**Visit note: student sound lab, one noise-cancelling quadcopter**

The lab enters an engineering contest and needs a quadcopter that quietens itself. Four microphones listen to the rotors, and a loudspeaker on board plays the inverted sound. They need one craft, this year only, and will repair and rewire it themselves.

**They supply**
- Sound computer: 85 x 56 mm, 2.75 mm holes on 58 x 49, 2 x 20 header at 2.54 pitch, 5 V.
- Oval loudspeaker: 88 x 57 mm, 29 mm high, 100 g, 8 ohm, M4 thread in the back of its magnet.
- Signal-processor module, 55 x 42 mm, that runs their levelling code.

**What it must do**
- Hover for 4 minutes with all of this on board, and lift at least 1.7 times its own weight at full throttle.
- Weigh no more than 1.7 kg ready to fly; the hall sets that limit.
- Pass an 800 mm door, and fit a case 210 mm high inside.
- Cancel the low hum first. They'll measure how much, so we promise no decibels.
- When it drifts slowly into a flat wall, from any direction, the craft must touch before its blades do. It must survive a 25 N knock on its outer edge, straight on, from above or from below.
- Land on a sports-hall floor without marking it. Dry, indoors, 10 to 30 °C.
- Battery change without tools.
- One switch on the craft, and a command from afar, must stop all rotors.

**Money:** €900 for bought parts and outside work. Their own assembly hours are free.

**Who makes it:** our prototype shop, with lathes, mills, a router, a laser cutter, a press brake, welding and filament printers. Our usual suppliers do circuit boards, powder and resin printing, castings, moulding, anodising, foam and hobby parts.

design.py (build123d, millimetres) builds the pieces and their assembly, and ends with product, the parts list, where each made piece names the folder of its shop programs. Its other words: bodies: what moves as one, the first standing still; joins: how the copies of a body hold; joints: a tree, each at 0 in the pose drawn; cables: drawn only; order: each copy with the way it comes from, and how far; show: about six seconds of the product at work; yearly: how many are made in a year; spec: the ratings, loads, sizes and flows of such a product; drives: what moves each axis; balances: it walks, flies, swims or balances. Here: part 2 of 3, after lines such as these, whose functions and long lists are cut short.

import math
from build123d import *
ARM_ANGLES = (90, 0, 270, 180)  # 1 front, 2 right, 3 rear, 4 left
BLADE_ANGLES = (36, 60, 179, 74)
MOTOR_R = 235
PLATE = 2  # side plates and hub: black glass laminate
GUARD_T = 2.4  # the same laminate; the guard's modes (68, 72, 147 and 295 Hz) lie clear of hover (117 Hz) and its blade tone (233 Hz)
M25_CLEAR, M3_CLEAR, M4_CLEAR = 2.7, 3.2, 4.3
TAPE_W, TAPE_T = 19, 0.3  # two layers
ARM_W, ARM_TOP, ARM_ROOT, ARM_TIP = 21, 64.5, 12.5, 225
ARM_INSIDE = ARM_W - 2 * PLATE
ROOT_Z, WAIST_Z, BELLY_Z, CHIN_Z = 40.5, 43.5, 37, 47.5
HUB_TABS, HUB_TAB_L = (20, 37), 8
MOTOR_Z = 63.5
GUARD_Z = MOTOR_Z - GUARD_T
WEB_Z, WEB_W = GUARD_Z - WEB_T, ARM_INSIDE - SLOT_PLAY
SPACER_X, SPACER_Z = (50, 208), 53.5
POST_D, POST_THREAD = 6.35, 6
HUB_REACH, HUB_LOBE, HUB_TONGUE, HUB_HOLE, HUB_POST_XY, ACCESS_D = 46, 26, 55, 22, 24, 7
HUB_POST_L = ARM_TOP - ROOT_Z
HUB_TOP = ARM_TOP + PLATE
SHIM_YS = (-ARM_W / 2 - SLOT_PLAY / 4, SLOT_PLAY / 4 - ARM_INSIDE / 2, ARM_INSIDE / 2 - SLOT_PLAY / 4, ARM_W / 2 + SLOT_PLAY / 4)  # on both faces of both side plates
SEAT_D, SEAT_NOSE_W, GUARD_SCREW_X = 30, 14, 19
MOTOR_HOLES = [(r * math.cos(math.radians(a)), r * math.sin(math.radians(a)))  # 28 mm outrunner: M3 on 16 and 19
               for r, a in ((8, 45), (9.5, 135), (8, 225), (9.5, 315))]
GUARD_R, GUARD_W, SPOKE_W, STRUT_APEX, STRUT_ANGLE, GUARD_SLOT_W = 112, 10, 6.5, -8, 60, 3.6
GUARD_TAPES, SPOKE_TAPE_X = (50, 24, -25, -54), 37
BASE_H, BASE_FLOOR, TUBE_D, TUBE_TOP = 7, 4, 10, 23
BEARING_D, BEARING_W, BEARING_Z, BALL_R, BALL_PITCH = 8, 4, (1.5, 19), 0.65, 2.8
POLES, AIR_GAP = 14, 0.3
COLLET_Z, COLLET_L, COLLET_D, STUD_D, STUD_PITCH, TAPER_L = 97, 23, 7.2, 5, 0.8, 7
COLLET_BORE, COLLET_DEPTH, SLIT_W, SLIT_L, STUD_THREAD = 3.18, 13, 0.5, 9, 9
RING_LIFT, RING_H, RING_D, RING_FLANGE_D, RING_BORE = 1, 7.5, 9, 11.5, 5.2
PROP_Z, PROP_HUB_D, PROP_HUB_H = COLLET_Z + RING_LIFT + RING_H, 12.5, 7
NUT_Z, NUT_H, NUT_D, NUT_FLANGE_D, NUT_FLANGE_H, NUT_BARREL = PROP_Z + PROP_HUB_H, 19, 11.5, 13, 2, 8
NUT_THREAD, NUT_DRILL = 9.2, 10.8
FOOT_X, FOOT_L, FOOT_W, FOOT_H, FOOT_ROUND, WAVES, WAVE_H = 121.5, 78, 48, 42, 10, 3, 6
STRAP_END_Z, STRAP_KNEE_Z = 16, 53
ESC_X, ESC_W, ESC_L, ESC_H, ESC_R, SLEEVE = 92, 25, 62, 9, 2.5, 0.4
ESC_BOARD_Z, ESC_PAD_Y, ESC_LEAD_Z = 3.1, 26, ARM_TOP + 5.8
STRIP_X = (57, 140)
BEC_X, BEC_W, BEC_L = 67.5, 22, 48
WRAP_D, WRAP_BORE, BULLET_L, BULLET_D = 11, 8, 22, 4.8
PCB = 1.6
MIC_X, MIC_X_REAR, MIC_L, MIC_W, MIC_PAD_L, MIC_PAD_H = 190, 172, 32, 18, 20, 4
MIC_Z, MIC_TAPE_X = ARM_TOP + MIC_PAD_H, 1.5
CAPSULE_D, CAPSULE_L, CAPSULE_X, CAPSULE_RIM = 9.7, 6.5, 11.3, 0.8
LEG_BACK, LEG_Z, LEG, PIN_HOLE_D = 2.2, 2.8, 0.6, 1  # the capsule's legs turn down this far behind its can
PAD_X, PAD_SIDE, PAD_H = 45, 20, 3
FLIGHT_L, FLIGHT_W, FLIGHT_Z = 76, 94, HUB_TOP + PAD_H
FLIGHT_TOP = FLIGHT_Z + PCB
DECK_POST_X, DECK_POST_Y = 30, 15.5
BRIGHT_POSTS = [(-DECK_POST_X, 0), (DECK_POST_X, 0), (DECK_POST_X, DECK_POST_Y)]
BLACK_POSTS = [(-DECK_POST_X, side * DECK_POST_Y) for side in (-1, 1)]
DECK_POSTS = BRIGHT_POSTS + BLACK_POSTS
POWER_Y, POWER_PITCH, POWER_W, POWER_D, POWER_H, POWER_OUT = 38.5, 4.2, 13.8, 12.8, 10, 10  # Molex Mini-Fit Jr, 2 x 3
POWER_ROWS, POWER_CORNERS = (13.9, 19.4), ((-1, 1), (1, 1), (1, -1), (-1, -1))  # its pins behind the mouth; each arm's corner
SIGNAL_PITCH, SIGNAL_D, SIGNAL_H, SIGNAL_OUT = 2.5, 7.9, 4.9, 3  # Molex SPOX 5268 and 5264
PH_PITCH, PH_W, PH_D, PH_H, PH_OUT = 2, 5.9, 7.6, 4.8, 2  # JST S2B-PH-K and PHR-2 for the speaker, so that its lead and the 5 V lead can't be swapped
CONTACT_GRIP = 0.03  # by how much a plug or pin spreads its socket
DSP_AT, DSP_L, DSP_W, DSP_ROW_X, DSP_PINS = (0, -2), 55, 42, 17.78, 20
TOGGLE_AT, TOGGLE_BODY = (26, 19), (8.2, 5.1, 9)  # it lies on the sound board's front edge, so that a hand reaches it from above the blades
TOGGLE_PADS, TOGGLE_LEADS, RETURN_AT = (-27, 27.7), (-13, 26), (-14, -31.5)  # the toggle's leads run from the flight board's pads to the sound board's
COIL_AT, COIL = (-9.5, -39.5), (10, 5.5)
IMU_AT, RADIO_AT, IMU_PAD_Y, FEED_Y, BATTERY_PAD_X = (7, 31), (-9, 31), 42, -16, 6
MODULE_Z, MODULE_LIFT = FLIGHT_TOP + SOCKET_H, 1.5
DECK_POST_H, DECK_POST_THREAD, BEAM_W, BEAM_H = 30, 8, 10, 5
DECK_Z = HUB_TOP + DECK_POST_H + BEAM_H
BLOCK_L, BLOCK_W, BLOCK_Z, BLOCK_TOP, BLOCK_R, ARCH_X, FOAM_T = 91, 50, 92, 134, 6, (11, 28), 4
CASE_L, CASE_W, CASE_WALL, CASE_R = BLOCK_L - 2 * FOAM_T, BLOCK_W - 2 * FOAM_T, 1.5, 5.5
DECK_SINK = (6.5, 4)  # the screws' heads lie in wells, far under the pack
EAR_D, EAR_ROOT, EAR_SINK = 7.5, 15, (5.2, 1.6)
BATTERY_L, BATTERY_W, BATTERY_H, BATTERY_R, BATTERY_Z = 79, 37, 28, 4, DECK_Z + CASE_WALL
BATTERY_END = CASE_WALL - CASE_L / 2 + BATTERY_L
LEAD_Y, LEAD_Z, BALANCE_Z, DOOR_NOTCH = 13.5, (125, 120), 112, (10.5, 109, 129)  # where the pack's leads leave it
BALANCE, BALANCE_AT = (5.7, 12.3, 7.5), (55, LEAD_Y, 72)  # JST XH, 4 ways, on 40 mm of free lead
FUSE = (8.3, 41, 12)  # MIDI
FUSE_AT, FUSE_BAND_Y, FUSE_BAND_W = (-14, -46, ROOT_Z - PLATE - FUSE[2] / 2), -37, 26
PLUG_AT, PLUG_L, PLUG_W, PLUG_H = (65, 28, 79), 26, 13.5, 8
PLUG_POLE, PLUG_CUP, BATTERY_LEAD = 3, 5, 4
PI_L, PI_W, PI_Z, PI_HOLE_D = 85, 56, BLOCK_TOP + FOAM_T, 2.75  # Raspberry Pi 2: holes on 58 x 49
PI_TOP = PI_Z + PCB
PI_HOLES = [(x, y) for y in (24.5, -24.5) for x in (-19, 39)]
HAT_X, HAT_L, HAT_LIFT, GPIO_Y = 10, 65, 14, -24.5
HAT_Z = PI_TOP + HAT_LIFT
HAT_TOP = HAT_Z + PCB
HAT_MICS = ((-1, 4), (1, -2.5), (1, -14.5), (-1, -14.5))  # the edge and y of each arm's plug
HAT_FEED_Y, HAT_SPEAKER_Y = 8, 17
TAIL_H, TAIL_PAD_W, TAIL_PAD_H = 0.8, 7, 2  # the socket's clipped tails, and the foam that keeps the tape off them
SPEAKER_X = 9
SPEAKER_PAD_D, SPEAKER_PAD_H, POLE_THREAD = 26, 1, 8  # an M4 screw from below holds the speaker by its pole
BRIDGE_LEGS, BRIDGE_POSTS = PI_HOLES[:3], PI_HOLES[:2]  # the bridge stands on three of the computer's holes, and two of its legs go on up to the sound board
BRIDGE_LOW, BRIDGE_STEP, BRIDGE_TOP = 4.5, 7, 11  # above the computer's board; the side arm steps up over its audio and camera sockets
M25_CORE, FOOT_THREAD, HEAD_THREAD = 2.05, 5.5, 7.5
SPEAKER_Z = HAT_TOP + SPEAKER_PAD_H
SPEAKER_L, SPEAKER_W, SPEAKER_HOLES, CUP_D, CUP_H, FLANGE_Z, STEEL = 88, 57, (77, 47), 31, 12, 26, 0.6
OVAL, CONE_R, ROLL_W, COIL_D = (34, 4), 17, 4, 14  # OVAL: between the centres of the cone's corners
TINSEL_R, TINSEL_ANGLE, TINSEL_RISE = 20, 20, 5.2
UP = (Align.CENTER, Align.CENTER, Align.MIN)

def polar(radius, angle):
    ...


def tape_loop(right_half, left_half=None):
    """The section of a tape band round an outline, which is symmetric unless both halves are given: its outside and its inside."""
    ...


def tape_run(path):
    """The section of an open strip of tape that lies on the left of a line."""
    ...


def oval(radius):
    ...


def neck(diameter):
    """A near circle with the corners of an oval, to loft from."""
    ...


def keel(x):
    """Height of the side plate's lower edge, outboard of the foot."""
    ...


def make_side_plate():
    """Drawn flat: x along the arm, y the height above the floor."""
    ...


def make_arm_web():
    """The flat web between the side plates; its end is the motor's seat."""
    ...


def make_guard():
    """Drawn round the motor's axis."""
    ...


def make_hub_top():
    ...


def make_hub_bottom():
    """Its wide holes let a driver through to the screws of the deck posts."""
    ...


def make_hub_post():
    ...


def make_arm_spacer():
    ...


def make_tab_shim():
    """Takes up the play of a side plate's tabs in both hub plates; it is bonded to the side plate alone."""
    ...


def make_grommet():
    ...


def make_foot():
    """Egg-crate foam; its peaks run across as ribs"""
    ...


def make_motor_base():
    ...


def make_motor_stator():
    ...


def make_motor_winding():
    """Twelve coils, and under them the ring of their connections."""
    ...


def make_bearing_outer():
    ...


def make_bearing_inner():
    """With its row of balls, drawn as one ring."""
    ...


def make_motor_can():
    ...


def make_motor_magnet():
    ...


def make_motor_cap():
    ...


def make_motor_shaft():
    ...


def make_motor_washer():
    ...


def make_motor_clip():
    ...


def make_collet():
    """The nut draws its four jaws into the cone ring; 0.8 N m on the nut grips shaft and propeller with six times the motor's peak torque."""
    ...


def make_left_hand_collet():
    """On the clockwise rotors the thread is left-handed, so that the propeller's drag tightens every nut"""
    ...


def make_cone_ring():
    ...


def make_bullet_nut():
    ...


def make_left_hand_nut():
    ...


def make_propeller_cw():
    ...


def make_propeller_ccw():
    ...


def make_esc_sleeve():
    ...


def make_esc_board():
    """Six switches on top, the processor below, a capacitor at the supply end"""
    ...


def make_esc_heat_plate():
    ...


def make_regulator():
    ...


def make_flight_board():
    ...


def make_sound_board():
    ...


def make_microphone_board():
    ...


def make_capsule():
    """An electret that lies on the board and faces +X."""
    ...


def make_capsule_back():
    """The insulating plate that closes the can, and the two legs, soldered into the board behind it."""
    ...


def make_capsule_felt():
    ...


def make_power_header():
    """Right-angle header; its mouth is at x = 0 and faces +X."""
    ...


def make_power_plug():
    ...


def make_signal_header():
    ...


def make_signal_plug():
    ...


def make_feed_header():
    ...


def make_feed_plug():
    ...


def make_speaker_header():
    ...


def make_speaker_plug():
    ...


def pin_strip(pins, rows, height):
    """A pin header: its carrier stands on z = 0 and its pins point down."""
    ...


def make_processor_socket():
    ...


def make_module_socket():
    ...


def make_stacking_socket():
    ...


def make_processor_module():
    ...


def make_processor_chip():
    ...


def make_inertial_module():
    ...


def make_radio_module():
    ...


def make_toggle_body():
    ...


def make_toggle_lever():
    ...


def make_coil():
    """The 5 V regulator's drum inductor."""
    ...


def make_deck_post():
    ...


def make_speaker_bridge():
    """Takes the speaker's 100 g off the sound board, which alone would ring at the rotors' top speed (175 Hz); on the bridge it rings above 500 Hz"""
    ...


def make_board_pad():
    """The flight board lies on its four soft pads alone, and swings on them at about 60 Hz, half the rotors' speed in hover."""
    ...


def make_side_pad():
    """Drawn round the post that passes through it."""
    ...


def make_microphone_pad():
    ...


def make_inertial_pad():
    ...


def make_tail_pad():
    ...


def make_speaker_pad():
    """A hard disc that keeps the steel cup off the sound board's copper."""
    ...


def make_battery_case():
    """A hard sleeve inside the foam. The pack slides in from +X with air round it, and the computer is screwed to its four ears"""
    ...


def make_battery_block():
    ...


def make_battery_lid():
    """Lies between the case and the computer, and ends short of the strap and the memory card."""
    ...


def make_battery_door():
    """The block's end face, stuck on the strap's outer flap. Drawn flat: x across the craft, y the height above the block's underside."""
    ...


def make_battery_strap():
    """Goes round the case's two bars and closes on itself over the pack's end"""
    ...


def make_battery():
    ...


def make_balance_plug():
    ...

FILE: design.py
def make_main_fuse():
    """Soldered into the craft's red lead, behind the T-plug, and sleeved."""
    with BuildPart() as fuse:
        Box(*FUSE)
        fillet(fuse.edges(), 1.5)
        with Locations(*[Plane.XZ.offset(end * FUSE[1] / 2) for end in (-1, 1)]):
            Cylinder(BATTERY_LEAD / 2, 2 * PLUG_CUP, mode=Mode.SUBTRACT)
    return fuse.part


def t_blades(thickness):
    with BuildPart() as blades:
        with Locations((0, PLUG_POLE, 0)):
            Box(14, thickness, 4)
        with Locations((0, -PLUG_POLE, 0)):
            Box(14, 4, thickness)
    return blades.part


def t_housing(end):
    """One half of a T-plug; the leads are soldered into its two cups."""
    with BuildPart() as half:
        with BuildSketch(Plane.YZ):
            RectangleRounded(PLUG_W, PLUG_H, 1)
        extrude(amount=end * PLUG_L / 2)
        with Locations(Plane.YZ.offset(end * PLUG_L / 2)):
            with GridLocations(2 * PLUG_POLE, 0, 2, 1):
                Cylinder(BATTERY_LEAD / 2, 2 * PLUG_CUP, mode=Mode.SUBTRACT)
    return half.part


def make_battery_socket():
    """The craft's half, with the two blades."""
    with BuildPart() as half:
        add(t_housing(-1))
        add(t_blades(1.6))
    return half.part


def make_battery_plug():
    with BuildPart() as half:
        add(t_housing(1))
        add(t_blades(1.6 - CONTACT_GRIP), mode=Mode.SUBTRACT)
    return half.part


# ---------------------------------------------------------------- computer (bought)
def make_computer_board():
    with BuildPart() as board:
        with BuildSketch():
            RectangleRounded(PI_L, PI_W, 3)
        extrude(amount=PCB)
        with Locations(*PI_HOLES):
            Hole(PI_HOLE_D / 2)
    return board.part


def make_computer_usb():
    with BuildPart() as ports:
        Box(17, 13.2, 15.6, align=(Align.MIN, Align.CENTER, Align.MIN))
        with Locations((0, 0, 4), (0, 0, 12)):
            Box(2 * 9, 12.2, 5.2, mode=Mode.SUBTRACT)
        with Locations((1, 0, 5), (1, 0, 13)):
            Box(9, 11, 1.8, align=(Align.MIN, Align.CENTER, Align.CENTER))
    return ports.part


def make_computer_lan():
    with BuildPart() as port:
        Box(21, 16, 13.5, align=(Align.MIN, Align.CENTER, Align.MIN))
        with Locations((0, 0, 7.5)):
            Box(2 * 14, 11.8, 8, mode=Mode.SUBTRACT)
    return port.part


def make_computer_hdmi():
    with BuildPart() as port:
        Box(15, 11.5, 6, align=(Align.CENTER, Align.MAX, Align.MIN))
        with Locations((0, 0, 3)):
            Box(14, 2 * 8, 4.5, mode=Mode.SUBTRACT)
    return port.part


def make_computer_chip():
    with BuildPart() as chip:
        Box(14, 14, 1.2, align=UP)
    return chip.part


def make_computer_header():
    return pin_strip(20, 2, 2.5)


# ---------------------------------------------------------------- speaker (bought; z from the magnet cup's underside)
def make_speaker_basket():
    mouth = CONE_R + ROLL_W + 1.5
    with BuildPart() as basket:
        Cylinder(CUP_D / 2, CUP_H, align=UP)
        fillet(basket.edges().sort_by(Axis.Z)[0], 1.5)
        with BuildSketch(Plane.XY.offset(CUP_H)):
            add(neck(CUP_D + 3))
        with BuildSketch(Plane.XY.offset(FLANGE_Z)):
            add(oval(mouth + 2))
        loft()
        with BuildSketch(Plane.XY.offset(FLANGE_Z)):
            RectangleRounded(SPEAKER_L, SPEAKER_W, 4)
        extrude(amount=2)
        with BuildSketch(Plane.XY.offset(FLANGE_Z + STEEL)):
            RectangleRounded(SPEAKER_L - 2 * STEEL, SPEAKER_W - 2 * STEEL, 4 - STEEL)
        extrude(amount=2, mode=Mode.SUBTRACT)
        with BuildSketch(Plane.XY.offset(CUP_H + STEEL)):
            add(neck(CUP_D + 2))
        with BuildSketch(Plane.XY.offset(FLANGE_Z + STEEL)):
            add(oval(mouth))
        loft(mode=Mode.SUBTRACT)
        with Locations((0, 0, STEEL)):
            Cylinder(CUP_D / 2 - 1, CUP_H, align=UP, mode=Mode.SUBTRACT)
        with Locations((0, 0, FLANGE_Z + STEEL)):
            with GridLocations(*SPEAKER_HOLES, 2, 2):
                Hole(2.1, 2)
        Cylinder(M4_CLEAR / 2, STEEL, align=UP, mode=Mode.SUBTRACT)
        with Locations((CUP_D / 2, 0, CUP_H - 0.4)):
            Box(11, 12, 0.8, align=(Align.MIN, Align.CENTER, Align.CENTER))  # terminal tag
    return basket.part


def make_speaker_magnet():
    """Ring, pole and plates as one, with the coil's gap"""
    with BuildPart() as magnet:
        with Locations((0, 0, STEEL)):
            Cylinder(CUP_D / 2 - 1, CUP_H - STEEL, align=UP)
        with BuildSketch(Plane.XY.offset(4)):
            Circle(COIL_D / 2 + 0.5)
            Circle(COIL_D / 2 - 1, mode=Mode.SUBTRACT)
        extrude(amount=CUP_H, mode=Mode.SUBTRACT)
        with Locations(Plane.XY.offset(STEEL) * Rot(180, 0, 0)):
            Hole(2, POLE_THREAD)  # M4
    return magnet.part


def make_speaker_coil():
    """The voice coil on its former, with the spider"""
    with BuildPart() as coil:
        with BuildSketch(Plane.XZ):
            Polygon((COIL_D / 2 - 0.5, 8), (COIL_D / 2, 8), (COIL_D / 2, CUP_H + 1.6), (CUP_D / 2 - 1, CUP_H + 1.6), (CUP_D / 2 - 1, CUP_H + STEEL), (CUP_D / 2, CUP_H + STEEL),
                    (CUP_D / 2, CUP_H + 2), (COIL_D / 2, CUP_H + 2), (COIL_D / 2, CUP_H + 4), (COIL_D / 2 - 0.5, CUP_H + 4), align=None)
        revolve(axis=Axis.Z)
    return coil.part


def make_speaker_cone():
    throat, rim = CUP_H + 4, FLANGE_Z + STEEL
    with BuildPart() as cone:
        with BuildSketch(Plane.XY.offset(throat)):
            add(neck(COIL_D + 2))
        with BuildSketch(Plane.XY.offset(rim)):
            add(oval(CONE_R + 0.8))
        loft()
        with BuildSketch(Plane.XY.offset(rim)):
            add(oval(CONE_R + ROLL_W + 4))
        extrude(amount=0.4)
        with BuildSketch(Plane.XY.offset(throat + 0.5)):
            add(neck(COIL_D + 1))
        with BuildSketch(Plane.XY.offset(rim + 0.4)):
            add(oval(CONE_R))
        loft(mode=Mode.SUBTRACT)
        with BuildPart() as roll:
            with BuildSketch(Plane.XY.offset(rim + 0.4)):
                add(oval(CONE_R + ROLL_W))
                add(oval(CONE_R + 0.2), mode=Mode.SUBTRACT)
            extrude(amount=1.8)
            fillet(roll.edges().group_by(Axis.Z)[-1], 1.7)
        with BuildSketch(Plane.XZ):
            with BuildLine():
                rim_line = Polyline((0, throat + 3.4), (0, throat + 0.2), (COIL_D / 2, throat + 0.2), (COIL_D / 2, throat + 4.2), (COIL_D / 2 - 1, throat + 4.2),
                                    (COIL_D / 2 - 1.5, throat + 3.4))
                ThreePointArc(rim_line @ 1, (COIL_D / 4, throat + 4), (1.5, throat + 3.4))
                Line((1.5, throat + 3.4), (0, throat + 3.4))
            make_face()
        revolve(axis=Axis.Z)  # dust cap, with its rim and dimple
        for side in (-1, 1):  # the coil's two leads, glued up the cone to their eyelets
            start, end = Vector(*polar(COIL_D / 2 - 1, side * TINSEL_ANGLE), throat + 0.8), Vector(*polar(TINSEL_R, side * TINSEL_ANGLE), throat + 0.8 + TINSEL_RISE)
            with Locations(Plane(origin=start, z_dir=end - start)):
                Cylinder(0.8, (end - start).length, align=UP)
            with Locations(end):
                Sphere(1.8)
    return cone.part


def make_speaker_gasket():
    with BuildPart() as gasket:
        with BuildSketch(Plane.XY.offset(FLANGE_Z + STEEL + 0.4)):
            RectangleRounded(SPEAKER_L - 2.4, SPEAKER_W - 2.4, 3)
            add(oval(CONE_R + ROLL_W + 1), mode=Mode.SUBTRACT)
            with GridLocations(SPEAKER_HOLES[0] + 4, SPEAKER_HOLES[1] + 4, 2, 2):
                Circle(7.5, mode=Mode.SUBTRACT)
        extrude(amount=1.6)
    return gasket.part


# ---------------------------------------------------------------- tape (bought by the roll, wound on)
def arm_strip(start):
    top, edge = ARM_TOP + ESC_H, ESC_X + ESC_W / 2
    with BuildLine() as path:
        FilletPolyline(*start, (edge, top), (edge + 5.5, ARM_TOP), (STRIP_X[1], ARM_TOP), radius=2)
    with BuildPart() as strip:
        with BuildSketch(Plane.XZ):
            add(tape_run(path.line))
        extrude(amount=TAPE_W / 2, both=True)
    return strip.part


def make_arm_strip():
    edge = ESC_X - ESC_W / 2
    return arm_strip([(STRIP_X[0], ARM_TOP), (edge - 10, ARM_TOP), (edge, ARM_TOP + ESC_H)])


def make_rear_strip():
    return arm_strip([(BEC_X + TAPE_W / 2 + 0.5, ARM_TOP + ESC_H)])


def make_foot_strap():
    centre = Vector(FOOT_W / 2 - FOOT_ROUND, FOOT_H - FOOT_ROUND)
    knee = Vector(ARM_W / 2, STRAP_KNEE_Z)
    reach = knee - centre
    touch = centre + Vector(polar(FOOT_ROUND, math.degrees(math.atan2(reach.Y, reach.X) - math.acos(FOOT_ROUND / reach.length))))
    with BuildPart() as strap:
        with BuildSketch(Plane.YZ) as section:
            with BuildLine():
                Polyline((0, STRAP_END_Z - 1), (0, ARM_TOP + TAPE_T), (ARM_W / 2, ARM_TOP + TAPE_T), knee, touch)
                RadiusArc(touch, (FOOT_W / 2, centre.Y), FOOT_ROUND)
                Polyline((FOOT_W / 2, centre.Y), (FOOT_W / 2, STRAP_END_Z - 1), (0, STRAP_END_Z - 1))
            make_face()
            mirror(about=Plane.YZ)
            inside = section.sketch_local
            offset(amount=TAPE_T)
            add(inside, mode=Mode.SUBTRACT)
            with Locations((0, STRAP_END_Z)):
                Rectangle(2 * FOOT_W, STRAP_END_Z, align=(Align.CENTER, Align.MAX), mode=Mode.SUBTRACT)
        extrude(amount=TAPE_W / 2, both=True)
    return strap.part


def arm_band(middle, crown):
    """A band round the outer arm, which follows its lower edge."""
    with BuildPart() as band:
        for skin, mode in enumerate((Mode.ADD, Mode.SUBTRACT)):
            for x in (middle - TAPE_W / 2, middle + TAPE_W / 2):
                with BuildSketch(Plane.YZ.offset(x)):
                    add(tape_loop([(ARM_W / 2, keel(x)), (ARM_W / 2, ARM_TOP), *crown])[skin])
            loft(mode=mode)
    return band.part


MIC_CROWN = [(ARM_W / 2 - 0.5, MIC_Z), (MIC_W / 2, MIC_Z + PCB), (MIC_W / 2 - 2.5, MIC_Z + PCB + LEG_Z + 0.8)]


def make_microphone_band():
    return arm_band(MIC_X + MIC_TAPE_X, MIC_CROWN)


def make_rear_band():
    return arm_band(MIC_X_REAR + MIC_TAPE_X, MIC_CROWN)


def make_lead_band():
    return arm_band(MIC_X_REAR + MIC_TAPE_X + TAPE_W + 0.2, [])


def straight_band(right_half, left_half=None):
    outside, inside = tape_loop(right_half, left_half)
    with BuildPart() as band:
        with BuildSketch(Plane.YZ):
            add(outside)
            add(inside, mode=Mode.SUBTRACT)
        extrude(amount=TAPE_W / 2, both=True)
    return band.part


def make_regulator_band():
    return straight_band([(ARM_W / 2, WAIST_Z), (BEC_L / 2, ARM_TOP), (BEC_L / 2, ARM_TOP + ESC_H)])


def make_stack_band():
    """Holds the foam to the case; both its ends run in under the speaker's cup."""
    side, pad_top = [(BLOCK_W / 2, DECK_Z), (PI_W / 2, PI_Z)], HAT_TOP + TAIL_PAD_H
    pad_edge = -GPIO_Y - TAIL_PAD_W / 2
    with BuildPart() as band:
        add(straight_band([*side, (PI_W / 2, HAT_TOP)], [*side, (PI_W / 2, pad_top), (pad_edge, pad_top), (pad_edge - 3, HAT_TOP)]))
        with Locations((0, 0, HAT_TOP)):
            Box(TAPE_W, SPEAKER_PAD_D + 1, 2, mode=Mode.SUBTRACT)
    return band.part


def make_fuse_band():
    """Holds the fuse up against the hub."""
    half = [(FUSE_BAND_W / 2, FUSE[2] / 2), (FUSE[0] / 2, FUSE[2] / 2), (FUSE[0] / 2, -FUSE[2] / 2)]
    with BuildLine() as path:
        FilletPolyline(*half, *[(-x, z) for x, z in reversed(half)], radius=1.5)
    with BuildPart() as band:
        with BuildSketch(Plane.XZ):
            add(tape_run(path.line))
        extrude(amount=TAPE_W / 2, both=True)
    return band.part


def make_spoke_tape():
    return straight_band([(SPOKE_W / 2, 0), (SPOKE_W / 2, GUARD_T)])


def make_guard_tape():
    outside, inside = tape_loop([(GUARD_W / 2, 0), (GUARD_W / 2, GUARD_T)])
    span = math.degrees(TAPE_W / GUARD_R)
    with BuildPart() as band:
        with BuildSketch(Plane.XZ.rotated((0, 0, -span / 2))):
            with Locations((GUARD_R - GUARD_W / 2, 0)):
                add(outside)
                add(inside, mode=Mode.SUBTRACT)
        revolve(axis=Axis.Z, revolution_arc=span)
    return band.part


def make_splice_wrap():
    with BuildPart() as wrap:
        Cylinder(WRAP_D / 2, TAPE_W)
        fillet(wrap.edges().filter_by(GeomType.CIRCLE), 1)
        Hole(WRAP_BORE / 2)
    return wrap.part


def make_bullet_joint():
    """A mated pair of 3.5 mm bullets in their shrink sleeves."""
    with BuildPart() as joint:
        Cylinder(BULLET_D / 2, BULLET_L)
        chamfer(joint.edges().filter_by(GeomType.CIRCLE), 0.8)
        Hole(1.4)
    return joint.part


# ---------------------------------------------------------------- standard parts
def button_screw(d, length):
    """ISO 7380."""
    head_r, head_h, key = {2.5: (2.35, 1.5, 1.5), 3: (2.85, 1.65, 2), 4: (3.8, 2.2, 2.5)}[d]
    with BuildPart() as screw:
        with BuildSketch(Plane.XZ):
            with BuildLine():
                Polyline((0.38 * d, head_h), (0, head_h), (0, -length), (0.39 * d, -length), (d / 2, 0.12 * d - length), (d / 2, 0), (head_r, 0), (head_r, 0.25))
                RadiusArc((head_r, 0.25), (0.38 * d, head_h), -1.2 * d)
            make_face()
        revolve(axis=Axis.Z)
        with BuildSketch(Plane.XY.offset(head_h)):
            RegularPolygon(key / 2, 6, major_radius=False)
        extrude(amount=-1, mode=Mode.SUBTRACT)
    return screw.part


def make_computer_nut():
    """ISO 4032, M2.5."""
    with BuildPart() as nut:
        with BuildSketch():
            RegularPolygon(2.5, 6, major_radius=False)
        extrude(amount=2)
        Hole(1.25)
    return nut.part


def make_lock_nut():
    """ISO 10511, M3."""
    with BuildPart() as nut:
        with BuildSketch():
            RegularPolygon(2.75, 6, major_radius=False)
        extrude(amount=2.4)
        with Locations((0, 0, 2.4)):
            Cone(2.6, 2.2, 1.6, align=UP)
        Hole(1.5)
    return nut.part


# ---------------------------------------------------------------- places
FLIP = Rot(180, 0, 0)
ARMS = [Rot(0, 0, angle) for angle in ARM_ANGLES]
REAR, PLAIN_ARMS = ARMS[2], [ARMS[k] for k in (0, 1, 3)]
MOTORS = [arm * Pos(MOTOR_R, 0, MOTOR_Z) for arm in ARMS]
ROTORS = [Pos(*polar(MOTOR_R, arm), 0) * Rot(0, 0, blade) for arm, blade in zip(ARM_ANGLES, BLADE_ANGLES)]
BELLS = [rotor * Pos(0, 0, MOTOR_Z) for rotor in ROTORS]
ESCS = [arm * Pos(ESC_X, 0, ARM_TOP) for arm in ARMS]
MIC_XS = [MIC_X_REAR if arm is REAR else MIC_X for arm in ARMS]
MICS = [arm * Pos(x, 0, MIC_Z) for arm, x in zip(ARMS, MIC_XS)]
HUB_POSTS = [(sx * HUB_POST_XY, sy * HUB_POST_XY) for sx in (-1, 1) for sy in (-1, 1)]
FACING = {1: Rot(0, 0, 0), -1: Rot(0, 0, 180)}
POWER_PORTS = [Pos(sx * FLIGHT_L / 2, sy * POWER_Y, FLIGHT_TOP) * FACING[sx] for sx, sy in POWER_CORNERS]
MIC_PORTS = [mic * Pos(-MIC_L / 2, 0, PCB) * FACING[-1] for mic in MICS]
HAT_PORTS = [Pos(HAT_X + side * HAT_L / 2, y, HAT_TOP) * FACING[side] for side, y in HAT_MICS]
FEED_PORTS = [Pos(FLIGHT_L / 2, FEED_Y, FLIGHT_TOP), Pos(HAT_X + HAT_L / 2, HAT_FEED_Y, HAT_TOP)]
SPEAKER_PORT = Pos(HAT_X + HAT_L / 2, HAT_SPEAKER_Y, HAT_TOP)
SPEAKER = Pos(SPEAKER_X, 0, SPEAKER_Z)
SWITCH = Pos(*TOGGLE_AT, HAT_TOP + TOGGLE_BODY[0] / 2) * Rot(-90, 0, 0) * Rot(0, 0, -90)  # its lever points to the front; up is on
BALANCE_PLUG = Pos(BALANCE_AT)
T_PLUG = Plane(origin=PLUG_AT, x_dir=(0, 0, 1), z_dir=(0, 1, 0)).location
EAR_SCREWS = [Pos(x, y, BLOCK_TOP + EAR_SINK[1]) * FLIP for x, y in PI_HOLES]


def along(middle, heading):
    """Z along the heading, X level and to its left."""
    return Plane(origin=middle, x_dir=Vector(0, 0, 1).cross(Vector(heading)), z_dir=heading).location


# In each arm's own frame: its three bullet joints, and the tape wrap where the supply leads fork into their plug.
BULLETS = [[along((x - 42 + 2.7 * k, -16 - 4.9 * k, 70.5), (1, 0.55, 0)) for k in (-1, 0, 1)] for x in MIC_XS]
WRAP_END, WRAP_SIDE = along((52.5, 62.5, 72), (0.85, 0.45, -0.25)), along((62.5, 46, 63.5), (0.45, 0.45, -0.75))
WRAPS = [WRAP_END, WRAP_SIDE, WRAP_END, WRAP_SIDE]

if __name__ == "__main__":
    side_plate, arm_web, guard, foot = make_side_plate(), make_arm_web(), make_guard(), make_foot()
    arm_spacer, hub_post, lock_nut, tab_shim = make_arm_spacer(), make_hub_post(), make_lock_nut(), make_tab_shim()
    m3x6, m3x8, m3x10, m3x12, m4x20, m25x8 = (button_screw(*size) for size in ((3, 6), (3, 8), (3, 10), (3, 12), (4, 20), (2.5, 8)))
    base, stator, winding, can, magnet = make_motor_base(), make_motor_stator(), make_motor_winding(), make_motor_can(), make_motor_magnet()
    cap, shaft, washer, clip = make_motor_cap(), make_motor_shaft(), make_motor_washer(), make_motor_clip()
    outer_ring, inner_ring = make_bearing_outer(), make_bearing_inner()
    collet, cone_ring, bullet_nut = make_collet(), make_cone_ring(), make_bullet_nut()
    left_collet, left_nut = make_left_hand_collet(), make_left_hand_nut()
    propeller_cw, propeller_ccw = make_propeller_cw(), make_propeller_ccw()
    esc_sleeve, esc_board, heat_plate = make_esc_sleeve(), make_esc_board(), make_esc_heat_plate()
    mic_pad, mic_board, capsule, felt = make_microphone_pad(), make_microphone_board(), make_capsule(), make_capsule_felt()
    power_header, power_plug, feed_header, feed_plug = make_power_header(), make_power_plug(), make_feed_header(), make_feed_plug()
    mic_header, mic_plug, dsp_socket, module_socket = make_signal_header(), make_signal_plug(), make_processor_socket(), make_module_socket()
    board_pad, side_pad, deck_post, capsule_back = make_board_pad(), make_side_pad(), make_deck_post(), make_capsule_back()
    strip, foot_strap, mic_band, guard_tape = make_arm_strip(), make_foot_strap(), make_microphone_band(), make_guard_tape()
    splice_wrap, bullet_joint, usb = make_splice_wrap(), make_bullet_joint(), make_computer_usb()
    assembly = Compound(children=[
        Pos(0, 0, ROOT_Z - PLATE) * make_hub_bottom(),  # Hub bottom-1
        Pos(0, 0, ROOT_Z - PLATE) * make_grommet(),  # Grommet-1
        Pos(0, 0, ARM_TOP) * make_hub_top(),  # Hub top-1
        *[Pos(x, y, ROOT_Z) * hub_post for x, y in HUB_POSTS],  # Hub post
        *[place * m3x6 for x, y in HUB_POSTS for place in (Pos(x, y, ROOT_Z - PLATE) * FLIP, Pos(x, y, HUB_TOP))],  # Hub screw
        *[arm * Pos(0, y, 0) * Rot(90, 0, 0) * side_plate for arm in ARMS for y in (-ARM_INSIDE / 2, ARM_W / 2)],  # Side plate
        *[arm * Pos(x, y, ROOT_Z - PLATE) * tab_shim for arm in ARMS for y in SHIM_YS for x in HUB_TABS],  # Tab shim
        *[arm * Pos(0, 0, WEB_Z) * arm_web for arm in ARMS],  # Arm web
        *[arm * Pos(x, ARM_INSIDE / 2, SPACER_Z) * Rot(90, 0, 0) * arm_spacer for arm in ARMS for x in SPACER_X],  # Arm spacer
        *[arm * Pos(x, side * ARM_W / 2, SPACER_Z) * Rot(-side * 90, 0, 0) * m3x6 for arm in ARMS for side in (-1, 1) for x in SPACER_X],  # Arm screw
        *[arm * Pos(MOTOR_R, 0, GUARD_Z) * guard for arm in ARMS],  # Guard
        *[motor * Pos(GUARD_SCREW_X, 0, 0) * m3x12 for motor in MOTORS],  # Guard screw
        *[motor * Pos(GUARD_SCREW_X, 0, WEB_Z - MOTOR_Z) * FLIP * lock_nut for motor in MOTORS],  # Guard nut
        *[arm * Pos(FOOT_X, 0, 0) * foot for arm in ARMS],  # Foot
        *[motor * base for motor in MOTORS],  # Motor base
        *[motor * stator for motor in MOTORS],  # Motor stator
        *[motor * winding for motor in MOTORS],  # Motor winding
        *[motor * Pos(0, 0, z) * outer_ring for motor in MOTORS for z in BEARING_Z],  # Bearing outer ring
        *[bell * Pos(0, 0, z) * inner_ring for bell in BELLS for z in BEARING_Z],  # Bearing inner ring
        *[bell * can for bell in BELLS],  # Motor can
        *[bell * Rot(0, 0, k * 360 / POLES) * magnet for bell in BELLS for k in range(POLES)],  # Motor magnet
        *[bell * cap for bell in BELLS],  # Motor cap
        *[bell * shaft for bell in BELLS],  # Motor shaft
        *[bell * washer for bell in BELLS],  # Motor washer
        *[bell * clip for bell in BELLS],  # Motor clip
        *[motor * Pos(x, y, WEB_Z - MOTOR_Z) * FLIP * m3x10 for motor in MOTORS for x, y in MOTOR_HOLES],  # Motor screw
        *[rotor * Pos(0, 0, COLLET_Z) * left_collet for rotor in ROTORS[0::2]],  # Left-hand collet
        *[rotor * Pos(0, 0, COLLET_Z) * collet for rotor in ROTORS[1::2]],  # Collet
        *[rotor * Pos(0, 0, COLLET_Z + RING_LIFT) * cone_ring for rotor in ROTORS],  # Cone ring
        *[rotor * Pos(0, 0, PROP_Z) * propeller_cw for rotor in ROTORS[0::2]],  # Propeller CW
        *[rotor * Pos(0, 0, PROP_Z) * propeller_ccw for rotor in ROTORS[1::2]],  # Propeller CCW
        *[rotor * Pos(0, 0, NUT_Z) * left_nut for rotor in ROTORS[0::2]],  # Left-hand nut
        *[rotor * Pos(0, 0, NUT_Z) * bullet_nut for rotor in ROTORS[1::2]],  # Bullet nut
        *[esc * esc_sleeve for esc in ESCS],  # ESC sleeve
        *[esc * esc_board for esc in ESCS],  # ESC board
        *[esc * heat_plate for esc in ESCS],  # ESC heat plate
        *[arm * place * bullet_joint for arm, places in zip(ARMS, BULLETS) for place in places],  # Bullet joint
        *[arm * place * splice_wrap for arm, place in zip(ARMS, WRAPS)],  # Splice wrap
        REAR * Pos(BEC_X, 0, ARM_TOP) * make_regulator(),  # Regulator-1
        *[mic * Pos(MIC_TAPE_X, 0, -MIC_PAD_H) * mic_pad for mic in MICS],  # Microphone pad
        *[mic * mic_board for mic in MICS],  # Microphone board
        *[mic * Pos(CAPSULE_X, 0, PCB) * capsule for mic in MICS],  # Microphone capsule
        *[mic * Pos(CAPSULE_X, 0, PCB) * felt for mic in MICS],  # Capsule felt
        *[mic * Pos(CAPSULE_X, 0, PCB) * capsule_back for mic in MICS],  # Capsule back
        *[port * mic_header for port in MIC_PORTS + HAT_PORTS],  # Signal header
        *[port * mic_plug for port in MIC_PORTS + HAT_PORTS],  # Signal plug
        *[arm * Pos(PAD_X, 0, HUB_TOP) * board_pad for arm in ARMS[0::2]],  # Board pad
        *[arm * Pos(DECK_POST_X, 0, HUB_TOP) * side_pad for arm in ARMS[1::2]],  # Side pad
        Pos(0, 0, FLIGHT_Z) * make_flight_board(),  # Flight board-1
        Pos(*COIL_AT, FLIGHT_TOP) * make_coil(),  # Coil-1
        *[port * power_header for port in POWER_PORTS],  # Power header
        *[port * power_plug for port in POWER_PORTS],  # Power plug
        *[port * feed_header for port in FEED_PORTS],  # Feed header
        *[port * feed_plug for port in FEED_PORTS],  # Feed plug
        SPEAKER_PORT * make_speaker_header(),  # Speaker header-1
        SPEAKER_PORT * make_speaker_plug(),  # Speaker plug-1
        *[Pos(side * DSP_ROW_X, DSP_AT[1], FLIGHT_TOP) * Rot(0, 0, 90) * dsp_socket for side in (-1, 1)],  # Processor socket
        Pos(*DSP_AT, MODULE_Z) * make_processor_module(),  # Processor module-1
        Pos(*DSP_AT, MODULE_Z) * make_processor_chip(),  # Processor chip-1
        *[Pos(*at, FLIGHT_TOP) * module_socket for at in (IMU_AT, RADIO_AT)],  # Module socket
        Pos(IMU_AT[0], IMU_PAD_Y, FLIGHT_TOP) * make_inertial_pad(),  # Inertial pad-1
        Pos(*IMU_AT, MODULE_Z) * make_inertial_module(),  # Inertial module-1
        Pos(*RADIO_AT, MODULE_Z) * make_radio_module(),  # Radio module-1
        SWITCH * make_toggle_body(),  # Toggle switch-1
        SWITCH * make_toggle_lever(),  # Toggle lever-1
        *[Pos(x, y, HUB_TOP) * deck_post for x, y in BRIGHT_POSTS],  # Deck post
        *[Pos(x, y, HUB_TOP) * deck_post for x, y in BLACK_POSTS],  # Black deck post
        *[Pos(x, y, ARM_TOP) * FLIP * m3x8 for x, y in DECK_POSTS],  # Post screw
        Pos(0, 0, 0) * make_battery_case(),  # Battery case-1
        *[Pos(x, y, BATTERY_Z - DECK_SINK[1]) * m3x8 for x, y in DECK_POSTS],  # Deck screw
        Pos(0, 0, 0) * make_battery_block(),  # Battery block-1
        Pos(0, 0, BLOCK_TOP) * make_battery_lid(),  # Battery lid-1
        Pos(BATTERY_END - BATTERY_L / 2, 0, BATTERY_Z) * make_battery(),  # Battery-1
        Pos(0, 0, 0) * make_battery_strap(),  # Battery strap-1
        Pos(CASE_L / 2, 0, BLOCK_Z) * Plane.YZ.location * make_battery_door(),  # Battery door-1
        BALANCE_PLUG * make_balance_plug(),  # Balance plug-1
        T_PLUG * make_battery_socket(),  # Battery socket-1
        T_PLUG * make_battery_plug(),  # Battery plug-1
        Pos(FUSE_AT) * make_main_fuse(),  # Main fuse-1
        Pos(FUSE_AT[0], FUSE_BAND_Y, FUSE_AT[2]) * make_fuse_band(),  # Fuse band-1
        Pos(0, 0, PI_Z) * make_computer_board(),  # Computer board-1
        *[Pos(-PI_L / 2 - 2, y, PI_TOP) * usb for y in (-19, -1)],  # Computer USB
        Pos(-PI_L / 2 - 2, 17.75, PI_TOP) * make_computer_lan(),  # Computer LAN-1
        Pos(10.5, PI_W / 2 - 0.2, PI_TOP) * make_computer_hdmi(),  # Computer HDMI-1
        Pos(12, -3, PI_TOP) * make_computer_chip(),  # Computer chip-1
        Pos(HAT_X, GPIO_Y, PI_TOP + 2.5) * FLIP * make_computer_header(),  # Computer header-1
        Pos(0, 0, PI_TOP) * make_speaker_bridge(),  # Speaker bridge-1
        Pos(*PI_HOLES[3], PI_TOP) * Rot(0, 0, 90) * make_computer_nut(),  # Computer nut-1
        *[place * m25x8 for place in (*EAR_SCREWS, *[Pos(x, y, HAT_TOP) for x, y in BRIDGE_POSTS])],  # Computer screw
        Pos(HAT_X, GPIO_Y, HAT_Z) * FLIP * make_stacking_socket(),  # Stacking socket-1
        Pos(0, 0, HAT_Z) * make_sound_board(),  # Sound board-1
        Pos(0, GPIO_Y, HAT_TOP) * make_tail_pad(),  # Tail pad-1
        Pos(SPEAKER_X, 0, HAT_TOP) * make_speaker_pad(),  # Speaker pad-1

        Pos(SPEAKER_X, 0, PI_TOP + BRIDGE_LOW) * FLIP * m4x20,  # Speaker screw-1
        SPEAKER * make_speaker_basket(),  # Speaker basket-1
        SPEAKER * make_speaker_magnet(),  # Speaker magnet-1
        SPEAKER * make_speaker_coil(),  # Speaker coil-1
        SPEAKER * make_speaker_cone(),  # Speaker cone-1
        SPEAKER * make_speaker_gasket(),  # Speaker gasket-1
        *[arm * strip for arm in PLAIN_ARMS],  # Arm strip
        REAR * make_rear_strip(),  # Rear strip-1
        *[arm * Pos(FOOT_X, 0, 0) * foot_strap for arm in ARMS],  # Foot strap
        *[arm * mic_band for arm in PLAIN_ARMS],  # Microphone band
        REAR * make_rear_band(),  # Rear band-1
        REAR * make_lead_band(),  # Lead band-1
        REAR * Pos(BEC_X, 0, 0) * make_regulator_band(),  # Regulator band-1
        Pos(0, 0, 0) * make_stack_band(),  # Stack band-1
        *[REAR * Pos(MOTOR_R, 0, GUARD_Z) * Rot(0, 0, angle) * guard_tape for angle in GUARD_TAPES],  # Guard tape
        REAR * Pos(MOTOR_R + SPOKE_TAPE_X, 0, GUARD_Z) * make_spoke_tape(),  # Spoke tape-1
    ])


# ---------------------------------------------------------------- cables
RED, BLACK, YELLOW, BLUE, WHITE = (colour + " rubber" for colour in ("#d0302c", "black", "#e0c020", "#24408e", "white"))
MOTOR_LEAD, POWER_LEAD, THIN_LEAD = 2.2, 2.8, 1.3
BOW_OUT, BOW_Y, BOW_Z, BOW_GAP = 15, -42, 70, 4  # where the motor leads turn into a controller
SUPPLY_PADS = (6, 1, -6, -3)  # across a controller: plus, minus, pulse and its return
LOOP_END, LOOP_SIDE = ((ESC_X, 68, 66), (0.5, -1, -1)), ((ESC_X, 58, 48), (0.5, -1, 0))  # the supply leads' far corner, and how they fan out there


def spot(place, x=0, y=0, z=0):
    return (place * Pos(x, y, z)).position


def cable(d, finish, stations):
    return {"d": d, "finish": finish,
            "through": [["frame", [round(v, 2) for v in at], [round(v, 3) for v in way.normalized()]] for at, way in stations]}


def lead(d, finish, corners, place=Location(), widest=40):
    """A lead along a chain of straight lines, with each corner rounded as widely as its legs allow."""
    points = [spot(place, *corner) for corner in corners]
    legs = [b - a for a, b in zip(points, points[1:])]
    turns = [0, *(math.tan(math.radians(a.get_angle(b)) / 2) for a, b in zip(legs, legs[1:])), 0]
    stations = [(points[0], legs[0])]
    for k in range(1, len(legs)):
        back, on = legs[k - 1].normalized(), legs[k].normalized()
        radius = 0.97 * min(widest, legs[k - 1].length / (turns[k - 1] + turns[k]), legs[k].length / (turns[k] + turns[k + 1]))
        reach, bulge = radius * turns[k], radius * (math.hypot(1, turns[k]) - 1)
        if (points[k] - back * reach - stations[-1][0]).length > 2:
            stations.append((points[k] - back * reach, back))
        if turns[k] > 0.3:
            stations.append((points[k] + (on - back).normalized() * bulge, on + back))
        stations.append((points[k] + on * reach, on))
    if (points[-1] - stations[-1][0]).length < 2:
        stations.pop()
    return cable(d, finish, stations + [(points[-1], legs[-1])])


def twisted(start, way_points, end):
    """Three twisted leads from one three-way plug to another, pin 1 to pin 1."""
    ends = [spot(port, SIGNAL_OUT - 1, 0, SIGNAL_H / 2) for port in (start, end)]
    line = Edge.make_spline([ends[0], *map(Vector, way_points), ends[1]], [spot(start, 1) - spot(start), spot(end) - spot(end, 1)])
    count, across, frames = round(line.length / 8), spot(start, 0, 1) - spot(start), []
    for k in range(count + 1):
        way = line.tangent_at(k / count)
        across = (across - way * across.dot(way)).normalized()
        frames.append((line.position_at(k / count), way, across))
    last_across = spot(end, 0, 1) - spot(end)
    wires = []
    for n, finish in enumerate((RED, BLUE, BLACK)):
        points = []
        for k, (at, way, across) in enumerate(frames):
            flat = max(0, 1 - (min(k, count - k) / 2.5) ** 2)
            turn = math.radians(120 * n + 70 * k)
            coiled = (across * math.cos(turn) + way.cross(across) * math.sin(turn)) * 0.6 * THIN_LEAD
            spread = (across if 2 * k < count else last_across) * (n - 1) * SIGNAL_PITCH
            points.append(at + coiled * (1 - flat) + spread * flat)
        ways = [frames[0][1], *(b - a for a, b in zip(points, points[2:])), frames[-1][1]]
        wires.append(cable(THIN_LEAD, finish, zip(points, ways)))
    return wires


def motor_leads(n):
    """Motor to bullets, and bullets to controller; on the clockwise arms two of them cross."""
    arm, mic_x, leads = ARMS[n], MIC_XS[n], []
    channel_z, pads = GUARD_Z + MOTOR_LEAD / 2 + 0.1, (-1, 0, 1) if n % 2 else (-1, 1, 0)
    for k, pad, bullet, finish in zip((-1, 0, 1), pads, BULLETS[n], (BLACK, YELLOW, RED)):
        y, pad_x, bow_y, bow_z = -2.4 * k, ESC_X - 5.5 * pad, BOW_Y - BOW_GAP * pad, BOW_Z + BOW_GAP * (pad - k)
        leads.append(lead(MOTOR_LEAD, finish, [(MOTOR_R - 8.5, y, MOTOR_Z + 6), (MOTOR_R - 26, y, channel_z), (mic_x - 12, y, channel_z),
                                               spot(bullet, z=BULLET_L / 2 + 4), spot(bullet)], arm, widest=20))
        leads.append(lead(MOTOR_LEAD, BLACK, [spot(bullet), spot(bullet, z=-BULLET_L / 2 - 3), (pad_x + BOW_OUT + 3 * pad, bow_y, bow_z), (pad_x, bow_y, ESC_LEAD_Z),
                                              (pad_x, -ESC_PAD_Y, ESC_LEAD_Z)], arm))
    return leads


def controller_leads(n):
    """Plug to controller. Each pole has two pins, whose leads are spliced inside the wrap."""
    arm, wrap, leads = ARMS[n], WRAPS[n], []
    port, (loop, spread) = arm.inverse() * POWER_PORTS[n], LOOP_SIDE if wrap is WRAP_SIDE else LOOP_END

    def from_pin(column, row, x, y):
        return [spot(port, POWER_OUT - 2, column * POWER_PITCH, (POWER_H + row * POWER_PITCH) / 2), spot(wrap, x, y, -TAPE_W / 2 - 4)]

    def to_pad(x, y, pad):
        return [spot(wrap, x, y, TAPE_W / 2 + 11), Vector(loop) + Vector(spread) * pad, (ESC_X + pad, 39, ESC_LEAD_Z), (ESC_X + pad, ESC_PAD_Y, ESC_LEAD_Z)]

    for finish, column, x, pad in ((RED, -1, -2, SUPPLY_PADS[0]), (BLACK, 0, 0.8, SUPPLY_PADS[1])):
        leads += [lead(MOTOR_LEAD, finish, [*from_pin(column, row, x, 1.2 * row), spot(wrap, x, 1.2 * row)], arm) for row in (-1, 1)]
        leads.append(lead(POWER_LEAD, finish, [spot(wrap, x), *to_pad(x, 0, pad)], arm))
    for finish, row, pad in ((WHITE, 1, SUPPLY_PADS[2]), (BLACK, -1, SUPPLY_PADS[3])):
        leads.append(lead(THIN_LEAD, finish, [*from_pin(1, row, 2.8, 1.4 * row), *to_pad(2.8, 1.4 * row, pad)], arm))
    return leads


def battery_leads():
    """The pack's own leads end in its two plugs, outside the door. The fuse lies on the craft's side of the T-plug."""
    cup, leads = PLUG_L / 2 - PLUG_CUP, []
    fuse_x, fuse_y, fuse_z = FUSE_AT
    fuse_in, fuse_out = ((fuse_x, fuse_y + end * (FUSE[1] / 2 - PLUG_CUP), fuse_z) for end in (-1, 1))
    for s, finish, z in zip((1, -1), (RED, BLACK), LEAD_Z):
        pole = s * PLUG_POLE
        x, y, pad_x = PLUG_AT[0] + pole, PLUG_AT[1], -s * BATTERY_PAD_X
        runs = [[(BATTERY_END, LEAD_Y, z), (x, LEAD_Y, z), spot(T_PLUG, cup + 14, pole), spot(T_PLUG, cup, pole)]]
        down, up = [spot(T_PLUG, -cup, pole), (x, y, fuse_z)], [(pad_x, 0, 20), (pad_x, 0, FLIGHT_Z)]
        if finish == RED:
            runs += [[*down, (-fuse_x, -20, fuse_z), (-fuse_x, -78, fuse_z), (fuse_x, -78, fuse_z), fuse_in], [fuse_out, (fuse_x, -21, fuse_z), *up]]
        else:
            runs.append(down + up)
        leads += [lead(BATTERY_LEAD, finish, run, widest=15) for run in runs]
    for k, finish in enumerate((BLACK, BLUE, YELLOW, RED)):
        y, pin = LEAD_Y + (k - 1.5) * 1.4, spot(BALANCE_PLUG, 0, (k - 1.5) * SIGNAL_PITCH, BALANCE[2] - 2)
        leads.append(lead(THIN_LEAD, finish, [(BATTERY_END, y, BALANCE_Z), (pin.X, y, BALANCE_Z), pin + (0, 0, 10), pin], widest=9))
    return leads


def sound_leads():
    leads, bec_y, bec_z = [], BEC_W / 2 - BEC_X, ARM_TOP + ESC_H / 2
    feed, hat_feed = ([spot(port, SIGNAL_OUT - 1, side * SIGNAL_PITCH / 2, SIGNAL_H / 2) for side in (-1, 1)] for port in FEED_PORTS)
    speaker = [spot(SPEAKER_PORT, PH_OUT - 1, side * PH_PITCH / 2, PH_H / 2) for side in (-1, 1)]
    for k, (s, finish) in enumerate(((-1, RED), (1, BLACK))):
        leads += [
            lead(THIN_LEAD, finish, [feed[k], (52 + s, feed[k].Y, feed[k].Z), (52 + s, -29, 87 - s), (19 + s, bec_y + 6, 87 - s), (19 + s, bec_y + 6, bec_z), (19 + s, bec_y, bec_z)]),
            lead(THIN_LEAD, finish, [(14 + s, bec_y, bec_z), (14 + s, bec_y + 5.5, bec_z), (14 + s, bec_y + 5.5, 93 - s), (52, -28 + s, 96 - s), (52, -28 + s, 140 - s),
                                     (52, hat_feed[k].Y, 145 - s), (52, hat_feed[k].Y, hat_feed[k].Z), hat_feed[k]]),
            lead(THIN_LEAD, BLACK, [spot(SPEAKER, CUP_D / 2 + 11, 3 * s, CUP_H - 0.4), (58, 3 * s, SPEAKER_Z + CUP_H + 2), (58, speaker[k].Y, speaker[k].Z), speaker[k]])]
    (x, y), (top_x, top_y) = TOGGLE_PADS, TOGGLE_LEADS
    leads += [lead(THIN_LEAD, RED, [(x + s, y, FLIGHT_TOP), (x + s, y, 88), (top_x + s, top_y + 8, 162), (top_x + s, top_y, 162), (top_x + s, top_y, HAT_TOP)])
              for s in (-1, 1)]  # to the toggle switch and back
    module_top = MODULE_Z + MODULE_LIFT + PCB
    return leads + [  # the regulator's enable line, from the processor module, and its return
        lead(THIN_LEAD, RED, [(-13, -27, module_top), (-11, -27, 90), (-2, -28, 96), (9, -29, 96), (22.3, -47, 80), (22.3, -49, bec_z + 1.5), (22.3, bec_y, bec_z + 1.5)]),
        lead(THIN_LEAD, WHITE, [(*RETURN_AT, FLIGHT_TOP), (*RETURN_AT, 77), (-7, -38.5, 85), (9, -41, 84), (16.3, -48.5, 79), (16.3, -50, bec_z - 2), (16.3, bec_y, bec_z - 2)])]


MIC_WAYS = (
    ((-3, 155, 74), (-12, 132, 80), (-24, 100, 90), (-16, 74, 106), (-2, 72, 122), (-6, 75, 141), (-27, 68, 156), (-50, 46, 163), (-55, 24, 163), (-44, 8, 160)),
    ((155, -2, 74), (132, -9, 80), (99, -17, 92), (69, -24, 116), (63, -24, 133), (85, -26, 140), (109, -25, 147), (100, -14, 160), (72, -6, 161)),
    ((4, -141, 74), (14, -126, 79), (21, -104, 87), (32, -85, 98), (53, -89, 108), (73, -88, 122), (73, -72, 137), (68, -52, 150), (60, -30, 155)),
    ((-156, -1, 73), (-138, -2, 77), (-112, -4, 86), (-84, -7, 97), (-67, -9, 118), (-61, -10, 141), (-55, -12, 155), (-42, -14, 159)))


# ---------------------------------------------------------------- product
def copies(name, *numbers):
    return [f"{name}-{n}" for n in numbers]


def of_arm(name, n, each=1):
    """The copies of a piece that belong to arm n, counted from 1."""
    return copies(name, *range(each * (n - 1) + 1, each * n + 1))


def every(name, count):
    return of_arm(name, 1, count)


def made(name, material, finish, **more):
    return {name: {"folder": name.lower().replace(" ", "_").replace("-", "_"), "material": material, "finish": finish, **more}}


def bought(name, finish, material, grams, **more):
    return {"bought": name, "finish": finish, "material": material, "grams": grams, **more}


def thread(male, d, pitch, start, end):
    return {"male": male, "d": d, "pitch": pitch, "from": list(start), "to": list(end)}


def both_ends(d, pitch, length, depth):
    return [thread(False, d, pitch, (0, 0, 0), (0, 0, depth)), thread(False, d, pitch, (0, 0, length), (0, 0, length - depth))]


def put(names, way=(0, 0, 1), travel=30):
    return {"put": names, "from": [round(v, 4) for v in way], "travel": travel}


def wound(names):
    """Tape is wound on where it sits; the open strips and straps are only pressed down"""
    return {"put": names, "in_place": "wound"}


def outward(place, x=1, y=0):
    return spot(place, x, y) - spot(place)


LAMINATE, ALUMINIUM, DOWN = "FR4", "aluminium 6061-T6", (0, 0, -1)
FRAME_BLACK, FOAM_BLACK, ORANGE, IVORY, GREEN = "#1c1c1e plastic", "#141416 rubber", "#d9601e paint", "#ece6d6 plastic", "#1f6b3a plastic"
MOTOR = "brushless outrunner motor 2830, 1200 rpm/V, 11.1 V, 15 A"
ESC = "brushless multirotor speed controller 25 A, 2 to 4 cells, low-voltage cut-off disabled"
ADAPTER = "of a stock propeller adapter, 3.17 mm shaft to M5"
COMPUTER, LOUDSPEAKER, PROCESSOR = "Raspberry Pi 2 model B, 5 V 4 W", "oval loudspeaker 88 x 57, 8 ohm 3 W, M4 rear mount", "TMS320F2809 signal processor module, 5 V"
CAPSULE, TOGGLE = "electret microphone capsule 9.7 x 6.5", "sub-miniature right-angle toggle switch 3 A, vertical throw"
ROTOR_NAMES, N = ("front rotor", "right rotor", "rear rotor", "left rotor"), (1, 2, 3, 4)
MOTOR_FIXED = (("Motor base", 1), ("Motor stator", 1), ("Motor winding", 1), ("Bearing outer ring", 2))
MOTOR_MOVING = (("Motor can", 1), ("Motor magnet", POLES), ("Motor cap", 1), ("Motor shaft", 1), ("Motor washer", 1), ("Motor clip", 1), ("Bearing inner ring", 2))
PROPELLERS = ("Propeller CW-1", "Propeller CCW-1", "Propeller CW-2", "Propeller CCW-2")
COLLETS = ("Left-hand collet-1", "Collet-1", "Left-hand collet-2", "Collet-2")
NUTS = ("Left-hand nut-1", "Bullet nut-1", "Left-hand nut-2", "Bullet nut-2")
STUD = thread(True, STUD_D, STUD_PITCH, (0, 0, COLLET_L), (0, 0, COLLET_L - STUD_THREAD))
NUT_BORE = thread(False, STUD_D, STUD_PITCH, (0, 0, 0), (0, 0, NUT_THREAD))
STRIPS = ("Arm strip-1", "Arm strip-2", "Rear strip-1", "Arm strip-3")
MIC_BANDS = ("Microphone band-1", "Microphone band-2", "Rear band-1", "Microphone band-3")
TAPES = {"Arm strip": 0.7, "Rear strip": 0.5, "Foot strap": 1, "Microphone band": 0.7, "Rear band": 0.8, "Lead band": 0.6, "Regulator band": 1,
         "Stack band": 1.4, "Guard tape": 0.2, "Spoke tape": 0.1, "Fuse band": 0.3, "Splice wrap": 1}
BOARD_PADS, POSTS = every("Board pad", 2) + every("Side pad", 2), every("Deck post", 3) + every("Black deck post", 2)
COMPUTER_PARTS = ["Computer board-1", *every("Computer USB", 2), "Computer LAN-1", "Computer HDMI-1", "Computer chip-1", "Computer header-1"]
SPEAKER_PARTS = [f"Speaker {part}-1" for part in ("basket", "magnet", "coil", "cone", "gasket")]


def motor_copies(parts, n):
    return [copy for name, each in parts for copy in of_arm(name, n, each)]


def arm_steps(n):
    left = outward(ARMS[n - 1], 0, 1)
    plates, screws, shims = of_arm("Side plate", n, 2), of_arm("Arm screw", n, 4), of_arm("Tab shim", n, 8)
    return [{"group": f"shimmed plate {n}", "steps": [{"put": plates[1:]}, put(shims[4:6], -left), put(shims[6:], left)]},
            {"group": f"arm {n}", "steps": [{"put": plates[:1]}, put(shims[:2], -left), put(shims[2:4], left), put(of_arm("Arm spacer", n, 2), left), put(screws[:2], -left), put(of_arm("Arm web", n), left),
                                            put([f"@shimmed plate {n}"], left), put(screws[2:], left)]}, put([f"@arm {n}"], travel=40)]


def microphone_steps(n):
    inward = outward(MIC_PORTS[n - 1])
    return [{"group": f"microphone {n}", "steps": [{"put": of_arm("Microphone board", n)}, put(of_arm("Signal header", n)),
                                                   put([f"{part}-{n}" for part in ("Microphone capsule", "Capsule felt", "Capsule back")])]},
            put([f"@microphone {n}"], travel=20), wound([MIC_BANDS[n - 1]]), put(of_arm("Signal plug", n), inward, 8)]


product = {
    "name": "A noise-cancelling quadcopter",
    "yearly": 1,
    "pieces": {
        **made("Hub bottom", LAMINATE, FRAME_BLACK), **made("Hub top", LAMINATE, FRAME_BLACK), **made("Side plate", LAMINATE, FRAME_BLACK),
        **made("Arm web", LAMINATE, FRAME_BLACK), **made("Guard", LAMINATE, FRAME_BLACK), **made("Battery case", "PA12", FRAME_BLACK),
        **made("Foot", "foam", FOAM_BLACK), **made("Battery block", "foam", FOAM_BLACK), **made("Battery lid", "foam", FOAM_BLACK), **made("Battery door", "foam", FOAM_BLACK),
        **made("Microphone pad", "foam", FOAM_BLACK), **made("Inertial pad", "foam", FOAM_BLACK), **made("Tail pad", "foam", FOAM_BLACK),
        **made("Board pad", "foam", "#d8343a rubber"), **made("Side pad", "foam", "#d8343a rubber"), **made("Speaker pad", "acetal (POM)", "black plastic"),
        **made("Flight board", "FR4", "black plastic"), **made("Sound board", "FR4", GREEN), **made("Microphone board", "FR4", "black plastic"),
        "Hub post": {"folder": "hub_post", "material": ALUMINIUM, "finish": "aluminium", "threads": both_ends(3, 0.5, HUB_POST_L, POST_THREAD)},
        "Arm spacer": {"folder": "arm_spacer", "material": ALUMINIUM, "finish": "aluminium", "threads": both_ends(3, 0.5, ARM_INSIDE, POST_THREAD)},
        **made("Speaker bridge", ALUMINIUM, "#1c1c1e anodised",
               threads=[*[thread(False, 2.5, 0.45, (x, y, 0), (x, y, FOOT_THREAD)) for x, y in BRIDGE_LEGS],
                        *[thread(False, 2.5, 0.45, (x, y, HAT_LIFT), (x, y, HAT_LIFT - HEAD_THREAD)) for x, y in BRIDGE_POSTS]]),
        "Cone ring": bought(f"cone ring {ADAPTER}", "aluminium", "aluminium", 0.9),
        "Collet": bought(f"collet {ADAPTER}", "aluminium", "aluminium", 1.1, threads=[STUD]),
        "Bullet nut": bought(f"bullet nut {ADAPTER}", "aluminium", "aluminium", 3.8, threads=[NUT_BORE]),
        "Left-hand collet": bought(f"collet {ADAPTER} left-hand", "aluminium", "aluminium", 1.1, threads=[{**STUD, "left": True}]),
        "Left-hand nut": bought(f"bullet nut {ADAPTER} left-hand", "aluminium", "aluminium", 3.8, threads=[{**NUT_BORE, "left": True}]),
        **{name: {"bought": size, "finish": "blackened steel"} for name, size in (
            ("Hub screw", "ISO7380 M3x6"), ("Arm screw", "ISO7380 M3x6"), ("Guard screw", "ISO7380 M3x12"), ("Motor screw", "ISO7380 M3x10"),
            ("Post screw", "ISO7380 M3x8"), ("Deck screw", "ISO7380 M3x8"), ("Computer screw", "ISO7380 M2.5x8"), ("Speaker screw", "ISO7380 M4x20"),
            ("Guard nut", "ISO10511 M3"), ("Computer nut", "ISO4032 M2.5"))},
        **{name: bought("aluminium standoff M3 x 30, female at both ends", finish, "aluminium", 1.8, threads=both_ends(3, 0.5, DECK_POST_H, DECK_POST_THREAD))
           for name, finish in (("Deck post", "aluminium"), ("Black deck post", "#1c1c1e anodised"))},
        "Motor base": bought(MOTOR, ORANGE, "aluminium", 7, threads=[thread(False, 3, 0.5, (x, y, 0), (x, y, BASE_FLOOR)) for x, y in MOTOR_HOLES]),
        "Motor stator": bought(MOTOR, "dark grey paint", "steel", 15),
        "Motor winding": bought(MOTOR, "copper", "copper", 8),
        "Bearing outer ring": bought(MOTOR, "steel", "steel", 0.5),
        "Bearing inner ring": bought(MOTOR, "steel", "steel", 0.4),
        "Motor can": bought(MOTOR, "stainless steel", "steel", 11),
        "Motor magnet": bought(MOTOR, "nickel", "neodymium", 0.6),
        "Motor cap": bought(MOTOR, ORANGE, "aluminium", 3.6),
        "Motor shaft": bought(MOTOR, "steel", "steel", 2.8),
        "Motor washer": bought(MOTOR, "brass", "brass", 0.03),
        "Motor clip": bought(MOTOR, "blackened steel", "steel", 0.1),
        "Propeller CW": bought("carbon propeller 8 x 4.5 inch, clockwise", "#38393d plastic", "carbon composite", 7.5),
        "Propeller CCW": bought("carbon propeller 8 x 4.5 inch, anticlockwise", "#38393d plastic", "carbon composite", 7.5),
        "ESC sleeve": bought(ESC, "#2a2a2d plastic", "PVC", 2),
        "ESC board": bought(ESC, GREEN, "FR4", 19),
        "ESC heat plate": bought(ESC, "aluminium", "aluminium", 3.3),
        "Bullet joint": bought("bullet connector pair 3.5 mm, 40 A, sleeved", "#2a2a2d plastic", "brass", 1.6),
        "Regulator": bought("switching regulator (UBEC) 11.1 V to 5 V 3 A, with enable input", "white plastic", "FR4", 16),
        "Microphone capsule": bought(CAPSULE, "aluminium", "aluminium", 0.8),
        "Capsule felt": bought(CAPSULE, "black rubber", "felt", 0.01),
        "Capsule back": bought(CAPSULE, GREEN, "FR4", 0.05),
        "Coil": bought("drum inductor 100 uH 1 A, 10 x 5.5", "#2f62a8 plastic", "ferrite", 1.6),
        "Signal header": bought("Molex SPOX 5268 right-angle header, 3 ways, 3 A", IVORY, "PA6", 0.4),
